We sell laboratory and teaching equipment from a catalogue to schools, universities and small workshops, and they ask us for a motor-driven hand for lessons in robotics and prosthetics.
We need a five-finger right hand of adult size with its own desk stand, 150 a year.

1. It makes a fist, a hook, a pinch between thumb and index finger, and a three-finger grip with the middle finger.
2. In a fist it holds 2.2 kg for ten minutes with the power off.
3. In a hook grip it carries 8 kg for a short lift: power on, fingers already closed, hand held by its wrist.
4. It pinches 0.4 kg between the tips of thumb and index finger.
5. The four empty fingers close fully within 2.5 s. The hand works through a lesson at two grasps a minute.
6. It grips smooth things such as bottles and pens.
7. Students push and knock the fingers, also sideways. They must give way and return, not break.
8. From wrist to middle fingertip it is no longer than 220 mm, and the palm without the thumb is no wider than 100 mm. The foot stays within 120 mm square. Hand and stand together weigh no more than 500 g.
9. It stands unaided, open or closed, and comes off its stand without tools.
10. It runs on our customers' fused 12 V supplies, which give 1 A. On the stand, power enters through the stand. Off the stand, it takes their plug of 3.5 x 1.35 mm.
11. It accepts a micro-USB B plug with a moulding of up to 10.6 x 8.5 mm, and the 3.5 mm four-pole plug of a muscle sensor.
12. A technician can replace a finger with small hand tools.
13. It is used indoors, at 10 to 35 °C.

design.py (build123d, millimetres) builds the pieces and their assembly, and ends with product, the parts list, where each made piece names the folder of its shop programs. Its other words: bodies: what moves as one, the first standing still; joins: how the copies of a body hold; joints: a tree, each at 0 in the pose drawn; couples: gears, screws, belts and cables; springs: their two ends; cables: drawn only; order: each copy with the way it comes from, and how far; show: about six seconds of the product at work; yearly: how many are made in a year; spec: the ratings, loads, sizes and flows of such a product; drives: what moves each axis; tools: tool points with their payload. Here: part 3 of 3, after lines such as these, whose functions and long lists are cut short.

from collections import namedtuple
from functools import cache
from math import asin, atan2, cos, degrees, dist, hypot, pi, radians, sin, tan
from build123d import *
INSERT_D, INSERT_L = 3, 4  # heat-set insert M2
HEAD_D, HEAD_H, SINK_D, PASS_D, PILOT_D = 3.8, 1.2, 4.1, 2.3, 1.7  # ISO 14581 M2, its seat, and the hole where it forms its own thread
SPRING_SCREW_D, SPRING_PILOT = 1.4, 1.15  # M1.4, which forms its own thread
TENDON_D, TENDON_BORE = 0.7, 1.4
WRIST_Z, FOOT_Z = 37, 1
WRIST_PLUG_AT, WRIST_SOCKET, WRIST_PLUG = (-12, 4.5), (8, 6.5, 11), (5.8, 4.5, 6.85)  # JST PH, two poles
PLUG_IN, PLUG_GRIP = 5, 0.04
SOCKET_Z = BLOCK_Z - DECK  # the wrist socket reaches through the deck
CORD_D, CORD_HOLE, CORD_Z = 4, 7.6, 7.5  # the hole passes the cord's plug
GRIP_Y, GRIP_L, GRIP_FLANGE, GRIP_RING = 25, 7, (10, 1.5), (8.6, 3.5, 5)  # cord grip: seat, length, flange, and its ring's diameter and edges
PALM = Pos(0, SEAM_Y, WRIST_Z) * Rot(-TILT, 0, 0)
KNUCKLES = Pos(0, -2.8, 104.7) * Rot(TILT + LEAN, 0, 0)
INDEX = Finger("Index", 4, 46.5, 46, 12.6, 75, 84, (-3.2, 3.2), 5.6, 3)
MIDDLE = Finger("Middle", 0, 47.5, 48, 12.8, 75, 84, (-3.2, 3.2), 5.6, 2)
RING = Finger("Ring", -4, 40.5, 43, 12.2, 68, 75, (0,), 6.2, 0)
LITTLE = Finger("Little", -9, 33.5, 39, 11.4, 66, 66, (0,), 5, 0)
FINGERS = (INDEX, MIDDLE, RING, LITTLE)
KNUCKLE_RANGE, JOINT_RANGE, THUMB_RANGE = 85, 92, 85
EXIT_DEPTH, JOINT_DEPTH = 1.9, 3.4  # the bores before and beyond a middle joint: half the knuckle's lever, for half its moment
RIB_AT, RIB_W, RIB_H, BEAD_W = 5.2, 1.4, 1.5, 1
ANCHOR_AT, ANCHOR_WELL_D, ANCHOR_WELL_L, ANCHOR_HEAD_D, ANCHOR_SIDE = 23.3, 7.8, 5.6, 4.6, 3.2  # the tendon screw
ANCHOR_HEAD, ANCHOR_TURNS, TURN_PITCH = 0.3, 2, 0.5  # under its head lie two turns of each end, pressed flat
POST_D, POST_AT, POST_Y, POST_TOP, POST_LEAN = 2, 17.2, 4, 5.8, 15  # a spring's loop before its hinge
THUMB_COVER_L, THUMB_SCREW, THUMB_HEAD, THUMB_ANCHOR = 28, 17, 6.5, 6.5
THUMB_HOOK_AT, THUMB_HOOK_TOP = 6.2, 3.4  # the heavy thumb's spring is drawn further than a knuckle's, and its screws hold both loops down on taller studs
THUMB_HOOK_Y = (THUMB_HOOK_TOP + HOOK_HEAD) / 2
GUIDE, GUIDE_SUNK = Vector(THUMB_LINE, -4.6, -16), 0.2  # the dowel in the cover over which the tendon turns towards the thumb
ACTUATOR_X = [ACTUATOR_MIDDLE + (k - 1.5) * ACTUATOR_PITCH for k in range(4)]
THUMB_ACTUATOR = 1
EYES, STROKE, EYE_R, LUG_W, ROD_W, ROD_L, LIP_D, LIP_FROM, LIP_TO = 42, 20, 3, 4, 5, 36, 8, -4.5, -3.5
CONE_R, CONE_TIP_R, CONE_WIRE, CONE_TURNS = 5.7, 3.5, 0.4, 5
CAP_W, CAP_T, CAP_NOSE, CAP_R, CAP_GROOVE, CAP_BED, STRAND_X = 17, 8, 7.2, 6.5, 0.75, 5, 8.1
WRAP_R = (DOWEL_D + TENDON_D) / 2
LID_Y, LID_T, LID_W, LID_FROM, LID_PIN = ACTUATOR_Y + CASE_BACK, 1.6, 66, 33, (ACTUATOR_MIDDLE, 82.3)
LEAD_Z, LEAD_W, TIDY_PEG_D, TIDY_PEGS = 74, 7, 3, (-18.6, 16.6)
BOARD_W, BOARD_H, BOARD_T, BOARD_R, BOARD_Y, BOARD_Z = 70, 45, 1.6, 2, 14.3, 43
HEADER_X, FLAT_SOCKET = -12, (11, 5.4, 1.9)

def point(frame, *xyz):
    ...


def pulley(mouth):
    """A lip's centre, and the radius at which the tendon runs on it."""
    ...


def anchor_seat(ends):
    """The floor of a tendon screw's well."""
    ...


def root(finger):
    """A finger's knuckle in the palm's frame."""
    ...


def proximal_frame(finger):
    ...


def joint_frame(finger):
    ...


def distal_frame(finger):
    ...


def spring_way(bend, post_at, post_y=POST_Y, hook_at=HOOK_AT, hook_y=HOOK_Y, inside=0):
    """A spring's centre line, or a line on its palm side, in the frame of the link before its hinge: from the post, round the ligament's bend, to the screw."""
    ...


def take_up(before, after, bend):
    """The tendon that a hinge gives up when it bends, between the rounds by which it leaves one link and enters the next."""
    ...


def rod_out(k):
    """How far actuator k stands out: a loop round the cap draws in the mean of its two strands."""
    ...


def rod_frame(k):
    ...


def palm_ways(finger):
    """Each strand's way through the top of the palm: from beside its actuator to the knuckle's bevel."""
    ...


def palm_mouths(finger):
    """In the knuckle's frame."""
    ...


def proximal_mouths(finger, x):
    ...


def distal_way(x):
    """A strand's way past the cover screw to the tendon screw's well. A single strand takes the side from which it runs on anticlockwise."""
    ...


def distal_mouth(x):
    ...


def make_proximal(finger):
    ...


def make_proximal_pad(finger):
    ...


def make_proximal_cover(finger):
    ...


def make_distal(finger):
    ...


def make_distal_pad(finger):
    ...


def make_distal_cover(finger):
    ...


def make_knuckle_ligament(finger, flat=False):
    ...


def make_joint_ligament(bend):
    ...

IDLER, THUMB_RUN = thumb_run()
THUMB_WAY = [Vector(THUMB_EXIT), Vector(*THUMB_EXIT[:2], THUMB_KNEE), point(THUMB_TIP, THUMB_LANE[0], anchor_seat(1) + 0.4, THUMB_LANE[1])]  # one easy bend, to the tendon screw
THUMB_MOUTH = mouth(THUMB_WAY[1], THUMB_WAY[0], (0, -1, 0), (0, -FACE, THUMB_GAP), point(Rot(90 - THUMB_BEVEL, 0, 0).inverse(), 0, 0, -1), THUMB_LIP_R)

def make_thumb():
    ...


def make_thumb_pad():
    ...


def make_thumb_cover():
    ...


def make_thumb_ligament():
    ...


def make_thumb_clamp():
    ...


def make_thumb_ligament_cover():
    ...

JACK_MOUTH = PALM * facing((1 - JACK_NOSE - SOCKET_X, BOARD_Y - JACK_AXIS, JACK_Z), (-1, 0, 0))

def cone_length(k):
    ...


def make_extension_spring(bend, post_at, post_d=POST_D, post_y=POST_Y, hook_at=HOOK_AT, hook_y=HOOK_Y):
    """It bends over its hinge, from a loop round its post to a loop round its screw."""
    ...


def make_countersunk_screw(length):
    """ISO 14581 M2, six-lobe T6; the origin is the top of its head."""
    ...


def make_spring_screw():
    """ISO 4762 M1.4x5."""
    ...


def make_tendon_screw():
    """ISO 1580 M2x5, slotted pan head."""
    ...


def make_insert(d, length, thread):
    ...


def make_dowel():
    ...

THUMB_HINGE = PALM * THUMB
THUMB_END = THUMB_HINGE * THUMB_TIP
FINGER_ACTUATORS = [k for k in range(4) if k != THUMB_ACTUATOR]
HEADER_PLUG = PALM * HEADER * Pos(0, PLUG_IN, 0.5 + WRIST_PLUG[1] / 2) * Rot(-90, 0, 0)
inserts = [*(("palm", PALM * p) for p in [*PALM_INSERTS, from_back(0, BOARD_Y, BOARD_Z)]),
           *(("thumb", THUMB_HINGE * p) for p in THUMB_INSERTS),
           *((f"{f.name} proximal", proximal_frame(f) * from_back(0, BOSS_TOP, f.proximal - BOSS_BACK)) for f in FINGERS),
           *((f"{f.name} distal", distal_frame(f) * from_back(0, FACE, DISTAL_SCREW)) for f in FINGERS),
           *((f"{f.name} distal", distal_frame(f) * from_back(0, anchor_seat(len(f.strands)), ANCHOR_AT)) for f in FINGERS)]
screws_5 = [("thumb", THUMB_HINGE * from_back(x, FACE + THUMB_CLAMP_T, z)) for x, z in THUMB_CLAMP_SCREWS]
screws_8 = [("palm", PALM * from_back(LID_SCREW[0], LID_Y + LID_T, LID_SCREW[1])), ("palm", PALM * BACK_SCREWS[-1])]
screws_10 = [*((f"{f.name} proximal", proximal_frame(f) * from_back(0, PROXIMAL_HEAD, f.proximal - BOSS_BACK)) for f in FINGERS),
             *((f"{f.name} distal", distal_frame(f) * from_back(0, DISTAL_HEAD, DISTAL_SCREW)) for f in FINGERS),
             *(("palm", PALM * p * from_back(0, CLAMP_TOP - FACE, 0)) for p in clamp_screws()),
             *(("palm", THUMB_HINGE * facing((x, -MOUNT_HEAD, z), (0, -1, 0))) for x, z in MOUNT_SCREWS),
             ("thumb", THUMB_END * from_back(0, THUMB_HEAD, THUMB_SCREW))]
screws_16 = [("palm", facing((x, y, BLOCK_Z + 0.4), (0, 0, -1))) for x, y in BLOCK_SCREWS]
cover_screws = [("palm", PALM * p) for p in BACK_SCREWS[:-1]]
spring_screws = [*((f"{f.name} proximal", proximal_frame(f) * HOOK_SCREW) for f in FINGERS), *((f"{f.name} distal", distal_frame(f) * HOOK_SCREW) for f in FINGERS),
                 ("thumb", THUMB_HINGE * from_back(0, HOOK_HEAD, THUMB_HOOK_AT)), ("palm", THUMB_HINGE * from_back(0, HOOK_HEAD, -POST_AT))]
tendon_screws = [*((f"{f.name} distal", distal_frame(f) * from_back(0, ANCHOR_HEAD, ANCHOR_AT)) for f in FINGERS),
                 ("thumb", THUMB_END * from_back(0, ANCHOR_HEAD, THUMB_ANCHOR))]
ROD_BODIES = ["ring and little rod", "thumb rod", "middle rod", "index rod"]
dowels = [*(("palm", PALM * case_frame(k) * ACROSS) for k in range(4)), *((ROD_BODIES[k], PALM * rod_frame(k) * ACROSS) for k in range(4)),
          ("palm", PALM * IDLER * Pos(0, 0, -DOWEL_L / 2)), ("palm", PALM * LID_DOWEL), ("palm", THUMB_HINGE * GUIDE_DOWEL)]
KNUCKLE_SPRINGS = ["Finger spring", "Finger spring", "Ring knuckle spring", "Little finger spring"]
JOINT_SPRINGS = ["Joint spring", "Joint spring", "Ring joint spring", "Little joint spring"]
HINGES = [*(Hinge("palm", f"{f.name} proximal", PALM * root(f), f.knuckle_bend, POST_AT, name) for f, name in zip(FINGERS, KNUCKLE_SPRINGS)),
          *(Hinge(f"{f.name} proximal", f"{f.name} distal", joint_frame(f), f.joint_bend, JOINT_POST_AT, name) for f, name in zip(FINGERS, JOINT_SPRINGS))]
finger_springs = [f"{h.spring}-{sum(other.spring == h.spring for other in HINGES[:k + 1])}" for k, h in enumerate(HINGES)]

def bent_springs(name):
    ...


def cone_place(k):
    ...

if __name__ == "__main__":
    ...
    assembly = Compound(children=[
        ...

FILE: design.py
        distal_frame(RING) * make_distal_cover(RING),  # Ring distal cover-1
        proximal_frame(RING) * make_knuckle_ligament(RING),  # Ring knuckle ligament-1
        distal_frame(RING) * make_joint_ligament(RING.joint_bend),  # Ring joint ligament-1
        proximal_frame(LITTLE) * make_proximal(LITTLE),  # Little proximal phalanx-1
        proximal_frame(LITTLE) * make_proximal_pad(LITTLE),  # Little proximal pad-1
        proximal_frame(LITTLE) * make_proximal_cover(LITTLE),  # Little proximal cover-1
        distal_frame(LITTLE) * make_distal(LITTLE),  # Little distal phalanx-1
        distal_frame(LITTLE) * make_distal_pad(LITTLE),  # Little distal pad-1
        distal_frame(LITTLE) * make_distal_cover(LITTLE),  # Little distal cover-1
        proximal_frame(LITTLE) * make_knuckle_ligament(LITTLE),  # Little knuckle ligament-1
        distal_frame(LITTLE) * make_joint_ligament(LITTLE.joint_bend),  # Little joint ligament-1
        THUMB_HINGE * make_thumb(),  # Thumb-1
        THUMB_END * make_thumb_pad(),  # Thumb pad-1
        THUMB_END * make_thumb_cover(),  # Thumb cover-1
        THUMB_HINGE * make_thumb_ligament(),  # Thumb ligament-1
        THUMB_HINGE * make_thumb_clamp(),  # Thumb ligament clamp-1
        THUMB_HINGE * make_thumb_ligament_cover(),  # Thumb ligament cover-1
        THUMB_HINGE * make_extension_spring(0, POST_AT, SPRING_SCREW_D, THUMB_HOOK_Y, THUMB_HOOK_AT, THUMB_HOOK_Y),  # Thumb spring-1
        *bent_springs("Finger spring"),  # Finger spring
        *bent_springs("Joint spring"),  # Joint spring
        *bent_springs("Ring knuckle spring"),  # Ring knuckle spring
        *bent_springs("Ring joint spring"),  # Ring joint spring
        *bent_springs("Little finger spring"),  # Little finger spring
        *bent_springs("Little joint spring"),  # Little joint spring
        *[place * make_insert(INSERT_D, INSERT_L, 2) for _, place in inserts],  # Insert M2
        *[place * make_countersunk_screw(5) for _, place in screws_5],  # Screw M2x5
        *[place * make_countersunk_screw(8) for _, place in screws_8],  # Screw M2x8
        *[place * make_countersunk_screw(10) for _, place in screws_10],  # Screw M2x10
        *[place * make_countersunk_screw(16) for _, place in screws_16],  # Screw M2x16
        *[place * make_countersunk_screw(16) for _, place in cover_screws],  # Back cover screw
        *[place * make_spring_screw() for _, place in spring_screws],  # Spring screw
        *[place * make_tendon_screw() for _, place in tendon_screws],  # Tendon screw
        *[place * make_dowel() for _, place in dowels],  # Dowel
    ])


# ---------------------------------------------------------------- the product

def folder(name):
    return name.lower().replace(" ", "_")


def printed(name):
    return {name: {"folder": folder(name), "material": "PLA", "finish": "#d9d9d6 plastic"}}


def soft(name, material, **more):
    return {name: {"folder": folder(name), "material": material, "finish": "black rubber", **more}}


def bought(name, finish, material, grams, **more):
    return {"bought": name, "finish": finish, "material": material, "grams": grams, **more}


def thread(male, d, pitch, start, end):
    return {"male": male, "d": d, "pitch": pitch, "from": list(start), "to": list(end)}


def screw(name, d, pitch, start, length, grams, finish="stainless steel"):
    return bought(name, finish, "stainless steel 304", grams, threads=[thread(True, d, pitch, (0, 0, -start), (0, 0, -length))])


def joint_ligament(finger):
    return {INDEX: "Joint ligament-1", MIDDLE: "Joint ligament-2"}.get(finger, f"{finger.name} joint ligament-1")


ACTUATOR = "miniature linear actuator 12 V 0.21 A, 100:1, 50 N, 10 mm/s, holds 35 N unpowered, stroke 20, with potentiometer"
LEAD = "3.5 mm four-pole extension lead, moulded plug and socket"
CONE = f"conical compression spring, telescoping, wire {CONE_WIRE}, {2 * CONE_R + CONE_WIRE:g} to {2 * CONE_TIP_R + CONE_WIRE:g} across, {CONE_TURNS} active turns, free length 28"
EXTENSION = "extension spring with loops, music wire 0.45, 3.5 across, 32 turns, free length 20, initial tension 1.4 N"

pieces = {}
for name in ["Stand", "Connector block", "Palm", "Back cover", "Motor cover", "Cable tidy", "Finger ligament cover", "Motor cap", "Thumb", "Thumb cover",
             "Thumb ligament clamp", "Thumb ligament cover", *(f"{f.name} {link} {part}" for f in FINGERS for link in ("proximal", "distal") for part in ("phalanx", "cover"))]:
    pieces |= printed(name)
for name in ["Palm pad", "Thumb pad", *(f"{f.name} {link} pad" for f in FINGERS for link in ("proximal", "distal"))]:
    pieces |= soft(name, "rubber")
for name in [*(f"{f.name} knuckle ligament" for f in FINGERS), *(joint_ligament(f)[:-2] for f in FINGERS)]:
    pieces |= soft(name, "TPU", flexible=True, set=True)
pieces |= soft("Thumb ligament", "TPU", flexible=True)
pieces |= soft("Grip band", "rubber")
pieces |= {
    "Control board": {"folder": "control_board", "material": "FR4", "finish": "green plastic"},
    "Actuator case": bought(ACTUATOR, "black plastic", "PA6-GF30", 15),
    "Actuator rod": bought(ACTUATOR, "dark grey plastic", "PA6-GF30", 2),
    "Conical spring": bought(CONE, "stainless steel", "stainless spring steel 301", 0.2, flexible=True),
    "Ring conical spring": bought(CONE, "stainless steel", "stainless spring steel 301", 0.2, flexible=True),
    **{name: bought(EXTENSION, "blackened steel", "spring steel", 0.4, flexible=True) for name in [*KNUCKLE_SPRINGS, *JOINT_SPRINGS, "Thumb spring"]},
    "USB socket": bought("micro-USB B socket for boards", "nickel", "brass", 0.3),
    "Barrel socket": bought("low DC power socket for a 3.5 x 1.35 plug, surface mount, 12 V 1 A", "black plastic", "pbt", 0.6),
    "Jack socket": bought("four-pole 3.5 mm jack socket of the PJ-320D kind, surface mount", "black plastic", "pa6", 0.4),
    "Flat cable socket": bought("flat cable socket with clasp, 5 ways, 1 mm pitch, 1 A", "#d8cfb4 plastic", "pbt", 0.2),
    "Power header": bought("JST PH header, 2 poles, side entry, 2 A", "white plastic", "pa6", 0.3),
    "Wrist socket": bought("JST PH wire socket, 2 poles, 2 A", "white plastic", "pa6", 0.4),
    "Power plug": bought("JST PH plug, 2 poles, keyed, 2 A", "white plastic", "pa6", 0.2),
    "Cord grip": bought("split rubber cord grip with flange, for a 4 mm cord in a 7.6 mm hole", "black rubber", "rubber", 0.4),
    "Sensor lead": bought(LEAD, "#15121d plastic", "PVC", 6),
    "Jack pin": bought(LEAD, "gold", "brass", 1),
    "Jack sleeve": bought(LEAD, "gold", "brass", 1.5),
    "Insert M2": {"bought": "INSERT M2x4"},
    "Insert M3": {"bought": "INSERT M3x5"},
    "Dowel": {"bought": "ISO2338 3x10"},
    "Wing screw": screw("wing screw M3x10", 3, 0.5, 0, 10, 2),
    "Back cover screw": screw("countersunk six-lobe thread-forming screw M2x16", 2, -0.4, HEAD_H, 16, 0.37),
    "Spring screw": screw("socket cap screw M1.4x5", 1.4, -0.3, 0, 5, 0.1),
    "Tendon screw": screw("slotted pan head screw ISO 1580 M2x5", 2, 0.4, 0, 5, 0.25),
    **{f"Screw M2x{length}": screw(f"countersunk six-lobe screw ISO 14581 M2x{length}", 2, 0.4, HEAD_H, length, round(0.05 + 0.02 * length, 2)) for length in (5, 8, 10, 16)},
}

bodies = {"palm": ["Palm-1"], "thumb": ["Thumb-1", "Thumb pad-1", "Thumb cover-1", "Thumb ligament clamp-1"]}
for k, body in enumerate(ROD_BODIES):
    bodies[body] = [f"Actuator rod-{k + 1}"] + ([f"Motor cap-{FINGER_ACTUATORS.index(k) + 1}"] if k in FINGER_ACTUATORS else [])
for f in FINGERS:
    for link in ("proximal", "distal"):
        bodies[f"{f.name} {link}"] = [f"{f.name} {link} {part}-1" for part in ("phalanx", "pad", "cover")]
    bodies[f"{f.name} proximal"].append(f"{f.name} knuckle ligament-1")
    bodies[f"{f.name} distal"].append(joint_ligament(f))
for name, copies in {"Insert M2": inserts, "Screw M2x5": screws_5, "Screw M2x10": screws_10, "Spring screw": spring_screws, "Tendon screw": tendon_screws,
                     "Dowel": dowels}.items():
    for k, (body, _) in enumerate(copies):
        bodies[body].append(f"{name}-{k + 1}")
for h, copy in zip(HINGES, finger_springs):
    bodies[h.on].append(copy)


def hinge(name, on, moves, frame, low, high, ligament):
    return {"name": name, "type": "hinge", "on": on, "moves": moves, "at": list(frame.position), "axis": list(frame.x_axis.direction), "range": [low, high], "flexes": ligament}


def slide(k, low, high, **more):
    """The controller keeps a rod to the part of its stroke that the tendon needs."""
    return {"name": DRIVES[k], "type": "slide", "on": "palm", "moves": ROD_BODIES[k], "at": list((PALM * rod_frame(k)).position),
            "axis": list(-PALM.z_axis.direction), "range": [low, high], **more}


DRIVES = ["ring and little", "thumb", "middle", "index"]
THUMB_TRAVEL = round(take_up((GUIDE, -WRAP_R), pulley(THUMB_MOUTH), THUMB_RANGE), 1)
OPEN = {DRIVES[k]: -rod_out(k) for k in FINGER_ACTUATORS}
SHUT = {DRIVES[k]: min(STROKE - rod_out(k), *(int(10 * rod_out(k) * (JOINT_RANGE / f.joint_bend - 1)) / 10 for f in FINGERS if f.actuator == k)) for k in FINGER_ACTUATORS}
joints = [*(slide(k, OPEN[DRIVES[k]], SHUT[DRIVES[k]]) for k in FINGER_ACTUATORS), slide(THUMB_ACTUATOR, -THUMB_TRAVEL, 0, after=OPEN),
          hinge("thumb base", "palm", "thumb", THUMB_HINGE, 0, THUMB_RANGE, "Thumb ligament-1")]
couples = [{"follows": "thumb base", "drive": "thumb", "ratio": -THUMB_RANGE / THUMB_TRAVEL, "cable": True}]

for f in FINGERS:
    joints += [hinge(f"{f.name} knuckle", "palm", f"{f.name} proximal", proximal_frame(f), -f.knuckle_bend, KNUCKLE_RANGE - f.knuckle_bend, f"{f.name} knuckle ligament-1"),
               hinge(f"{f.name} joint", f"{f.name} proximal", f"{f.name} distal", distal_frame(f), -f.joint_bend, JOINT_RANGE - f.joint_bend, joint_ligament(f))]
    couples += [{"follows": f"{f.name} {joint}", "drive": DRIVES[f.actuator], "ratio": bend / rod_out(f.actuator), "cable": True}
                for joint, bend in (("knuckle", f.knuckle_bend), ("joint", f.joint_bend))]


def spring(copy, first, second, frame, start, end):
    return {"copy": copy, "from": [first, list(point(frame, start))], "to": [second, list(point(frame, end))]}


CONES = {0: "Ring conical spring-1", 2: "Conical spring-1", 3: "Conical spring-2"}
springs = [*(spring(copy, h.on, h.moves, h.frame, *(spring_way(h.bend, h.post_at) @ end for end in (0, 1))) for copy, h in zip(finger_springs, HINGES)),
           spring("Thumb spring-1", "palm", "thumb", THUMB_HINGE, (0, THUMB_HOOK_Y, -POST_AT), (0, THUMB_HOOK_Y, THUMB_HOOK_AT)),
           *(spring(copy, "palm", ROD_BODIES[k], cone_place(k), (0, 0, 0), (0, 0, cone_length(k))) for k, copy in CONES.items())]


# ---------------------------------------------------------------- tendons and wiring

def via(body, frame, place, way):
    return [body, list(point(frame, *place)), list((point(frame, *Vector(way).normalized()) - frame.position))]


def along(body, frame, points):
    """A line's points in one body, each heading from its neighbour before to its neighbour after."""
    p = [Vector(q) for q in points]
    return [via(body, frame, q, p[min(k + 1, len(p) - 1)] - p[max(k - 1, 0)]) for k, q in enumerate(p)]


def backwards(points):
    return [[body, place, [-v for v in way]] for body, place, way in points[::-1]]


def wrapped(body, frame, z, ends, end=0):
    """A tendon's end goes twice round the shank under the head of its screw, anticlockwise as seen from the head, so that its pull tightens the screw.
    A second end crosses before the shank, to lie on the first in the same sense."""
    r, floor = 1 + TENDON_D / 2, anchor_seat(ends) + (end * ANCHOR_TURNS + 0.5) * TURN_PITCH
    quarters = range(-end, 4 * ANCHOR_TURNS - 1)
    return [via(body, frame * Pos(0, floor + TURN_PITCH * k / 4, z) * Rot(0, 90 * k, 0), (-r, 0, 0), (0, 0, 1)) for k in quarters]


def over(body, frame, opening, leaving=True):
    """Where a tendon lies on a lip."""
    centre, r = pulley(opening)
    turn = Rot(0, 0, 20) * Pos(0, -r, 0)
    place = frame * opening.plane.location * Pos(opening.lip) * turn
    return via(body, place, (0, 0, 0), (1 if leaving else -1, 0, 0))


def strand(finger, n):
    """From the nose of the motor cap to the tendon screw."""
    way, x, near, far = palm_ways(finger)[n], finger.strands[n], f"{finger.name} proximal", f"{finger.name} distal"
    k, side = finger.actuator, 1 if way[0].X > ACTUATOR_X[finger.actuator] else -1
    cap, radius, nose = PALM * rod_frame(k) * Rot(0, 180, 0), CAP_R - CAP_W / 2 + STRAND_X, CAP_BED + TENDON_D / 2
    first, second = proximal_mouths(finger, x)
    return [*(via(ROD_BODIES[k], cap, (side * (STRAND_X - radius + radius * sin(t)), 0, radius - nose - radius * cos(t)), (side * cos(t), 0, sin(t))) for t in (0, pi / 4, pi / 2)),
            via("palm", PALM, way[0] - Vector(0, 0, 1), (0, 0, 1)), *along("palm", PALM, [way[1] + (way[2] - way[1]) * t for t in (0.1, 0.8)]),
            over("palm", PALM * root(finger), palm_mouths(finger)[n]), over(near, proximal_frame(finger), first, False),
            *(via(near, proximal_frame(finger) * opening.plane.location, (opening.lip.X - 1, 0.2, 0), (heading, 0, 0)) for opening, heading in ((first, -1), (second, 1))),
            over(near, proximal_frame(finger), second), over(far, distal_frame(finger), distal_mouth(x), False),
            via(far, distal_frame(finger), (x, -JOINT_DEPTH - 0.2, RIB_AT + 3), (0, 0, 1)), *along(far, distal_frame(finger), distal_way(x))[-2:],
            *wrapped(far, distal_frame(finger), ANCHOR_AT, len(finger.strands), int(x > 0))]


def finger_tendon(k):
    first, second = [strand(f, n) for f in FINGERS if f.actuator == k for n in range(len(f.strands))]
    return backwards(first) + second


def thumb_tendon():
    """A bridle round both ends of the rod's dowel, then over the dowel in the palm and the one in the ligament cover."""
    r, (start, bend, end), (entry, knee, last) = WRAP_R, THUMB_RUN, THUMB_WAY
    eye, knot, side = PALM * Pos(rod_frame(THUMB_ACTUATOR).position), (0, 0, -6), ROD_W / 2 + TENDON_D
    left, right = ([(way * side, r * c, z) for c, z in ((-0.7, -2.7), (-1, 0.4), (0, r), (1, 0.4), (0.7, -2.7))] for way in (-1, 1))
    return [*along("thumb rod", eye, [knot, *left, (0, 1, -3.8), *right[::-1], knot]),
            via("palm", PALM * IDLER, (-r, 0, 0), (0, -1, 0)), *along("palm", PALM, [start, bend + (start - bend) * 0.1]), via("palm", PALM, end, end - bend),
            via("palm", THUMB_HINGE, GUIDE - Vector(0, r, 0), (0, 0, 1)),
            over("thumb", THUMB_HINGE, THUMB_MOUTH, False), via("thumb", THUMB_HINGE, entry + (knee - entry) * 0.5, (0, 0, 1)),
            *along("thumb", THUMB_HINGE, [knee + (last - knee) * t for t in (0.15, 1)]), *wrapped("thumb", THUMB_END, THUMB_ANCHOR, 1)]


def flat_lead(x):
    """One of the five ways of an actuator's flat lead; the fold that takes up its spare length is left out"""
    y, z = BOARD_Y + BOARD_T + FLAT_SOCKET[2] / 2, BOARD_Z + BOARD_H / 2 - 1
    return [via("palm", PALM, (x, LID_Y, LEAD_Z), (0, 1, 0)), via("palm", PALM, (x, y - 4, LEAD_Z), (0, 1, 0)), via("palm", PALM, (x, y, LEAD_Z - 4), (0, 0, -1)),
            via("palm", PALM, (x, y, z - 1), (0, 0, -1))]


def wrist_wire(side):
    (x, y), world = WRIST_PLUG_AT, Location()
    return [via("palm", world, (x + side, y, SOCKET_Z + WRIST_SOCKET[2]), (0, 0, 1)), via("palm", world, (x + side, y, WRIST_Z + 3.5), (0, 0, 1)),
            via("palm", HEADER_PLUG, (-side, 0, -WRIST_PLUG[2]), (0, 0, 1))]


def cord_core(side):
    """From the plug under the wrist to the end of the cord's jacket."""
    (x, y), world = WRIST_PLUG_AT, Location()
    return [via("palm", world, (x + side, y, SOCKET_Z + PLUG_IN - WRIST_PLUG[2]), (0, 0, -1)), via("palm", world, (x / 2 + side, 11 - side / 2, CORD_Z + 2), (1, 1, -0.7)),
            via("palm", world, (0.7 * side, JACKET_Y, CORD_Z), (0, 1, 0))]


JACKET_Y = GRIP_Y - 6
CORD_ON_DESK = [(0, 41, CORD_Z), (-16, 58, CORD_Z), (-39, 60, 8), (-58, 63, 8), (-86, 67, 5), (-124, 66, 3), (-156, 52, 2)]
power_cord = [*(via("palm", Location(), (0, y, CORD_Z), (0, 1, 0)) for y in (JACKET_Y, CORD_ON_DESK[0][1])), *along("palm", Location(), CORD_ON_DESK)[1:]]

# 12 V, 1 A at most: fused desk supply, power cord, Power plug-1, Wrist socket-1, two wires, Power plug-2, Power header-1 (or the barrel socket), resettable fuse.
# 3.3 V, 0.1 A: the board's regulator, for the controller, the inertial sensor, the memory, the potentiometers and, by a fuse of their own, the muscle sensors.
# Each actuator, 0.21 A stalled: an H-bridge with a shunt for its motor and an analogue input for its potentiometer, by its own five-way flat lead.
# The controller sets the bridges' current limit and rests a motor once its shunt shows a grip; the lead screw then holds 35 N. It goes on reading the potentiometer,
# and if a rod gives 0.2 it drives against the load at full current, for as long as the 20% duty allows.
# Muscle sensors: two analogue inputs, by the sensor lead and the jack socket. Commands: the USB socket, with a TVS array on its data lines. There is no brake, fan or stop button.
cables = [*({"d": TENDON_D, "finish": "black rubber", "through": way} for way in [*map(finger_tendon, FINGER_ACTUATORS), thumb_tendon()]),
          *({"d": 0.3, "finish": "#b87a2a plastic", "through": flat_lead(x + way)} for x in ACTUATOR_X for way in range(-2, 3)),
          *({"d": 1.2, "finish": finish, "through": way(side)} for way in (wrist_wire, cord_core) for side, finish in ((1, "red plastic"), (-1, "black plastic"))),
          {"d": CORD_D, "finish": "#15121d plastic", "through": power_cord}]


# ---------------------------------------------------------------- joins and order

def put(copy, way=None, travel=30):
    copies = [copy] if isinstance(copy, str) else copy
    return {"put": copies} if way is None else {"put": copies, "from": list(way), "travel": travel}


def driven(name, places, numbers, travel=25):
    """Screws, inserts and dowels come in along their own axis."""
    return [put(f"{name}-{k}", places[k - 1][1].z_axis.direction, travel) for k in numbers]


def padded(piece, pad, frame):
    joins.append([pad, piece, "overmould"])
    return [put(piece), put(pad, -frame.y_axis.direction)]  # the pad is not pushed on but cast in place, round its keys


def melted(host, numbers):
    joins.extend([f"Insert M2-{k}", host, "press"] for k in numbers)  # knurled, and melted in with an iron
    return driven("Insert M2", inserts, numbers, 15)


def pressed(number, host):
    """A dowel goes straight into its reamed hole."""
    joins.append([f"Dowel-{number}", host, "press"])
    return driven("Dowel", dowels, [number])


def hooked(group, frame):
    """A link with its ligament comes down behind the hinge and drops its key rib into the groove."""
    return {"put": [f"@{group}"], "path": [list(frame.y_axis.direction * 2 + frame.z_axis.direction), list(frame.y_axis.direction * 10 + frame.z_axis.direction * 30)]}


def hung(k):
    """A spring's loop is dropped over its post; the other loop is drawn over the hinge to its stud."""
    return put(finger_springs[k], (HINGES[k].frame * Rot(-POST_LEAN, 0, 0)).y_axis.direction)


BACK, DOWN = PALM.y_axis.direction, Vector(0, 0, -1)
joins = [["Wrist socket-1", "Connector block-1", "glue"], ["Grip band-1", "Stand-1", "glue"], ["Cord grip-1", "Stand-1", "snap"], ["Dowel-9", "Palm-1", "snap"],
         ["Insert M3-1", "Connector block-1", "press"],  # knurled, and melted in with an iron
         ["Power plug-1", "Wrist socket-1", "press"], ["Power plug-2", "Power header-1", "press"],  # a friction lock, undone by hand
         ["Jack pin-1", "Jack socket-1", "press"]]  # held by the socket's contact springs, undone by hand
order = [*padded("Palm-1", "Palm pad-1", PALM), *melted("Palm-1", range(1, 10)), put("Dowel-9", -(PALM * IDLER).x_axis.direction), *driven("Dowel", dowels, [10])]
for k in range(4):
    steps = [put([f"Actuator case-{k + 1}", f"Actuator rod-{k + 1}"]), *pressed(k + 1, f"Actuator case-{k + 1}")]
    if k in CONES:
        cap = f"Motor cap-{FINGER_ACTUATORS.index(k) + 1}"
        steps += [{"put": [CONES[k]], "in_place": "wound"},  # bought coiled, and screwed on over the rod's lip
                  put(cap, -PALM.z_axis.direction), *pressed(k + 5, cap)]
    else:
        steps += pressed(k + 5, f"Actuator rod-{k + 1}")
    order += [{"group": f"{DRIVES[k]} actuator", "steps": steps}, put(f"@{DRIVES[k]} actuator", BACK, 40)]
for k, f in enumerate(FINGERS):
    phalanx, strip = f"{f.name} proximal phalanx-1", f"{f.name} knuckle ligament-1"
    joins += [[strip, phalanx, "press"], ["Palm-1", strip, "clamp"]]  # its tab is keyed in the palm, and the ligament cover is screwed down on it
    order += [{"group": f"{f.name} proximal", "steps": [*padded(phalanx, f"{f.name} proximal pad-1", proximal_frame(f)), *melted(phalanx, [15 + k]), put(strip, proximal_frame(f).y_axis.direction)]},
              hooked(f"{f.name} proximal", PALM * root(f))]
order += [put("Finger ligament cover-1", (PALM * KNUCKLES).y_axis.direction), *driven("Screw M2x10", screws_10, range(9, 13))]
for k, f in reversed(list(enumerate(FINGERS))):
    phalanx, strip, near, far = f"{f.name} distal phalanx-1", joint_ligament(f), proximal_frame(f).y_axis.direction, distal_frame(f).y_axis.direction
    joins += [[strip, phalanx, "press"], [strip, f"{f.name} proximal phalanx-1", "clamp"]]
    order += [{"group": f"{f.name} distal", "steps": [*padded(phalanx, f"{f.name} distal pad-1", distal_frame(f)), *melted(phalanx, [19 + k, 23 + k]), put(strip, far)]},
              hooked(f"{f.name} distal", joint_frame(f)), *driven("Tendon screw", tendon_screws, [k + 1]),
              hung(k + 4), *driven("Spring screw", spring_screws, [k + 5]), hung(k), *driven("Spring screw", spring_screws, [k + 1]),
              put(f"{f.name} distal cover-1", far), *driven("Screw M2x10", screws_10, [k + 5]),
              put(f"{f.name} proximal cover-1", near), *driven("Screw M2x10", screws_10, [k + 1])]
BEHIND_THUMB = THUMB_HINGE.y_axis.direction
joins += [["Thumb ligament-1", "Thumb-1", "press"], ["Thumb ligament-1", "Thumb ligament cover-1", "press"]]
SOCKETS = {"USB socket-1": -BACK, "Barrel socket-1": -BACK, "Jack socket-1": -BACK, "Power header-1": BACK, **{f"Flat cable socket-{k + 1}": BACK for k in range(4)}}
joins += [[socket, "Control board-1", "solder"] for socket in SOCKETS]
order += [{"group": "thumb mount", "steps": [put("Thumb ligament cover-1"), *pressed(11, "Thumb ligament cover-1")]},
          {"group": "thumb", "steps": [*padded("Thumb-1", "Thumb pad-1", THUMB_END), *melted("Thumb-1", range(11, 15)),
                                       put("Thumb ligament-1", BEHIND_THUMB), put("Thumb ligament clamp-1", BEHIND_THUMB), *driven("Screw M2x5", screws_5, [1, 2]), put("@thumb mount", -BEHIND_THUMB),
                                       put("Thumb spring-1", BEHIND_THUMB), *driven("Spring screw", spring_screws, [9, 10])]},
          {"put": ["@thumb"], "path": [list(BEHIND_THUMB * -9), [70, -10, 0]]}, *driven("Screw M2x10", screws_10, [13, 14]), *driven("Tendon screw", tendon_screws, [5]),
          put("Thumb cover-1", THUMB_END.y_axis.direction), *driven("Screw M2x10", screws_10, [15]),
          {"group": "motor cover", "steps": [put("Motor cover-1"), *melted("Motor cover-1", [10])]}, put("@motor cover", BACK),
          *driven("Screw M2x8", screws_8, [1]), put("Cable tidy-1", BACK),
          {"group": "board", "steps": [put("Control board-1"), *(put(socket, way, 10) for socket, way in SOCKETS.items())]}, put("@board", BACK),
          {"group": "block", "steps": [put("Connector block-1"), put("Insert M3-1", DOWN), put("Wrist socket-1", DOWN)]}, put("@block", DOWN),
          *driven("Screw M2x16", screws_16, [1, 2]), put("Power plug-2", -PALM.z_axis.direction, 10),
          put("Back cover-1", (0, 1, 0), 40), *driven("Back cover screw", cover_screws, range(1, 5)), *driven("Screw M2x8", screws_8, [2]),
          {"group": "stand", "steps": [put("Stand-1"), put("Grip band-1", DOWN), put("Cord grip-1", (0, -1, 0), 12)]}, put("@stand", DOWN), put("Wing screw-1", DOWN), put("Power plug-1", DOWN),
          put(["Sensor lead-1", "Jack pin-1", "Jack sleeve-1"], JACK_MOUTH.z_axis.direction)]

product = {
    "name": "Five-finger tendon-driven hand",
    "yearly": 150,
    "pieces": pieces,
    "bodies": bodies,
    "joins": joins,
    "joints": joints,
    "couples": couples,
    "springs": springs,
    "drives": [{"joint": DRIVES[k], "by": [f"Actuator case-{k + 1}", f"Actuator rod-{k + 1}"], "rated": 40, "peak": 50, "speed": 10} for k in range(4)],
    "tools": [{"on": "Palm pad-1", "at": [0, -20, 105], "payload_kg": 2.2},
              {"on": "Index distal pad-1", "at": list(point(distal_frame(INDEX), 0, -9.8, INDEX.distal - 8)), "payload_kg": 0.4},
              {"on": "Thumb pad-1", "at": list(point(THUMB_END, 0, -8, 30)), "payload_kg": 0.4},
              *({"on": f"{f.name} proximal pad-1", "at": list(point(proximal_frame(f), 0, -f.belly, f.proximal / 2)), "payload_kg": 2.2 / 4} for f in (MIDDLE, RING, LITTLE))],
    "cables": cables,
    "order": order,
    "show": [{"move": OPEN, "seconds": 1.8},
             {"move": {"index": 0.29 * OPEN["index"], "thumb": -0.8 * THUMB_TRAVEL}, "seconds": 1.3},  # pinch
             {"move": {"index": 0.255 * OPEN["index"], "middle": 0.23 * OPEN["middle"], "thumb": -0.88 * THUMB_TRAVEL}, "seconds": 1.4},  # tripod
             {"move": {**OPEN, "thumb": 0}, "seconds": 1.5},
             {"move": {drive: 0 for drive in OPEN}, "seconds": 1.8}],  # hook
    "spec": {"grams": 410,  # the hand weighs 332; stand, block and lead are estimated
             "volts": 12,
             # 8 kg in the hook grip, a short lift under power: 49 N on the index's rod and on the middle finger's, and 80 N on the shared one, where a stalled motor
             # and its screw should together hold about 85 N, which a test has yet to show. The screws alone hold the useful 2.2 kg (22 N of 35) and the 0.4 kg pinch (29 N).
             "loads": [{"on": f"{f.name} proximal phalanx-1", "newtons": 20, "way": list(proximal_frame(f).y_axis.direction),
                        "at": list(point(proximal_frame(f), 0, -7, f.proximal / 2))} for f in FINGERS]},
}
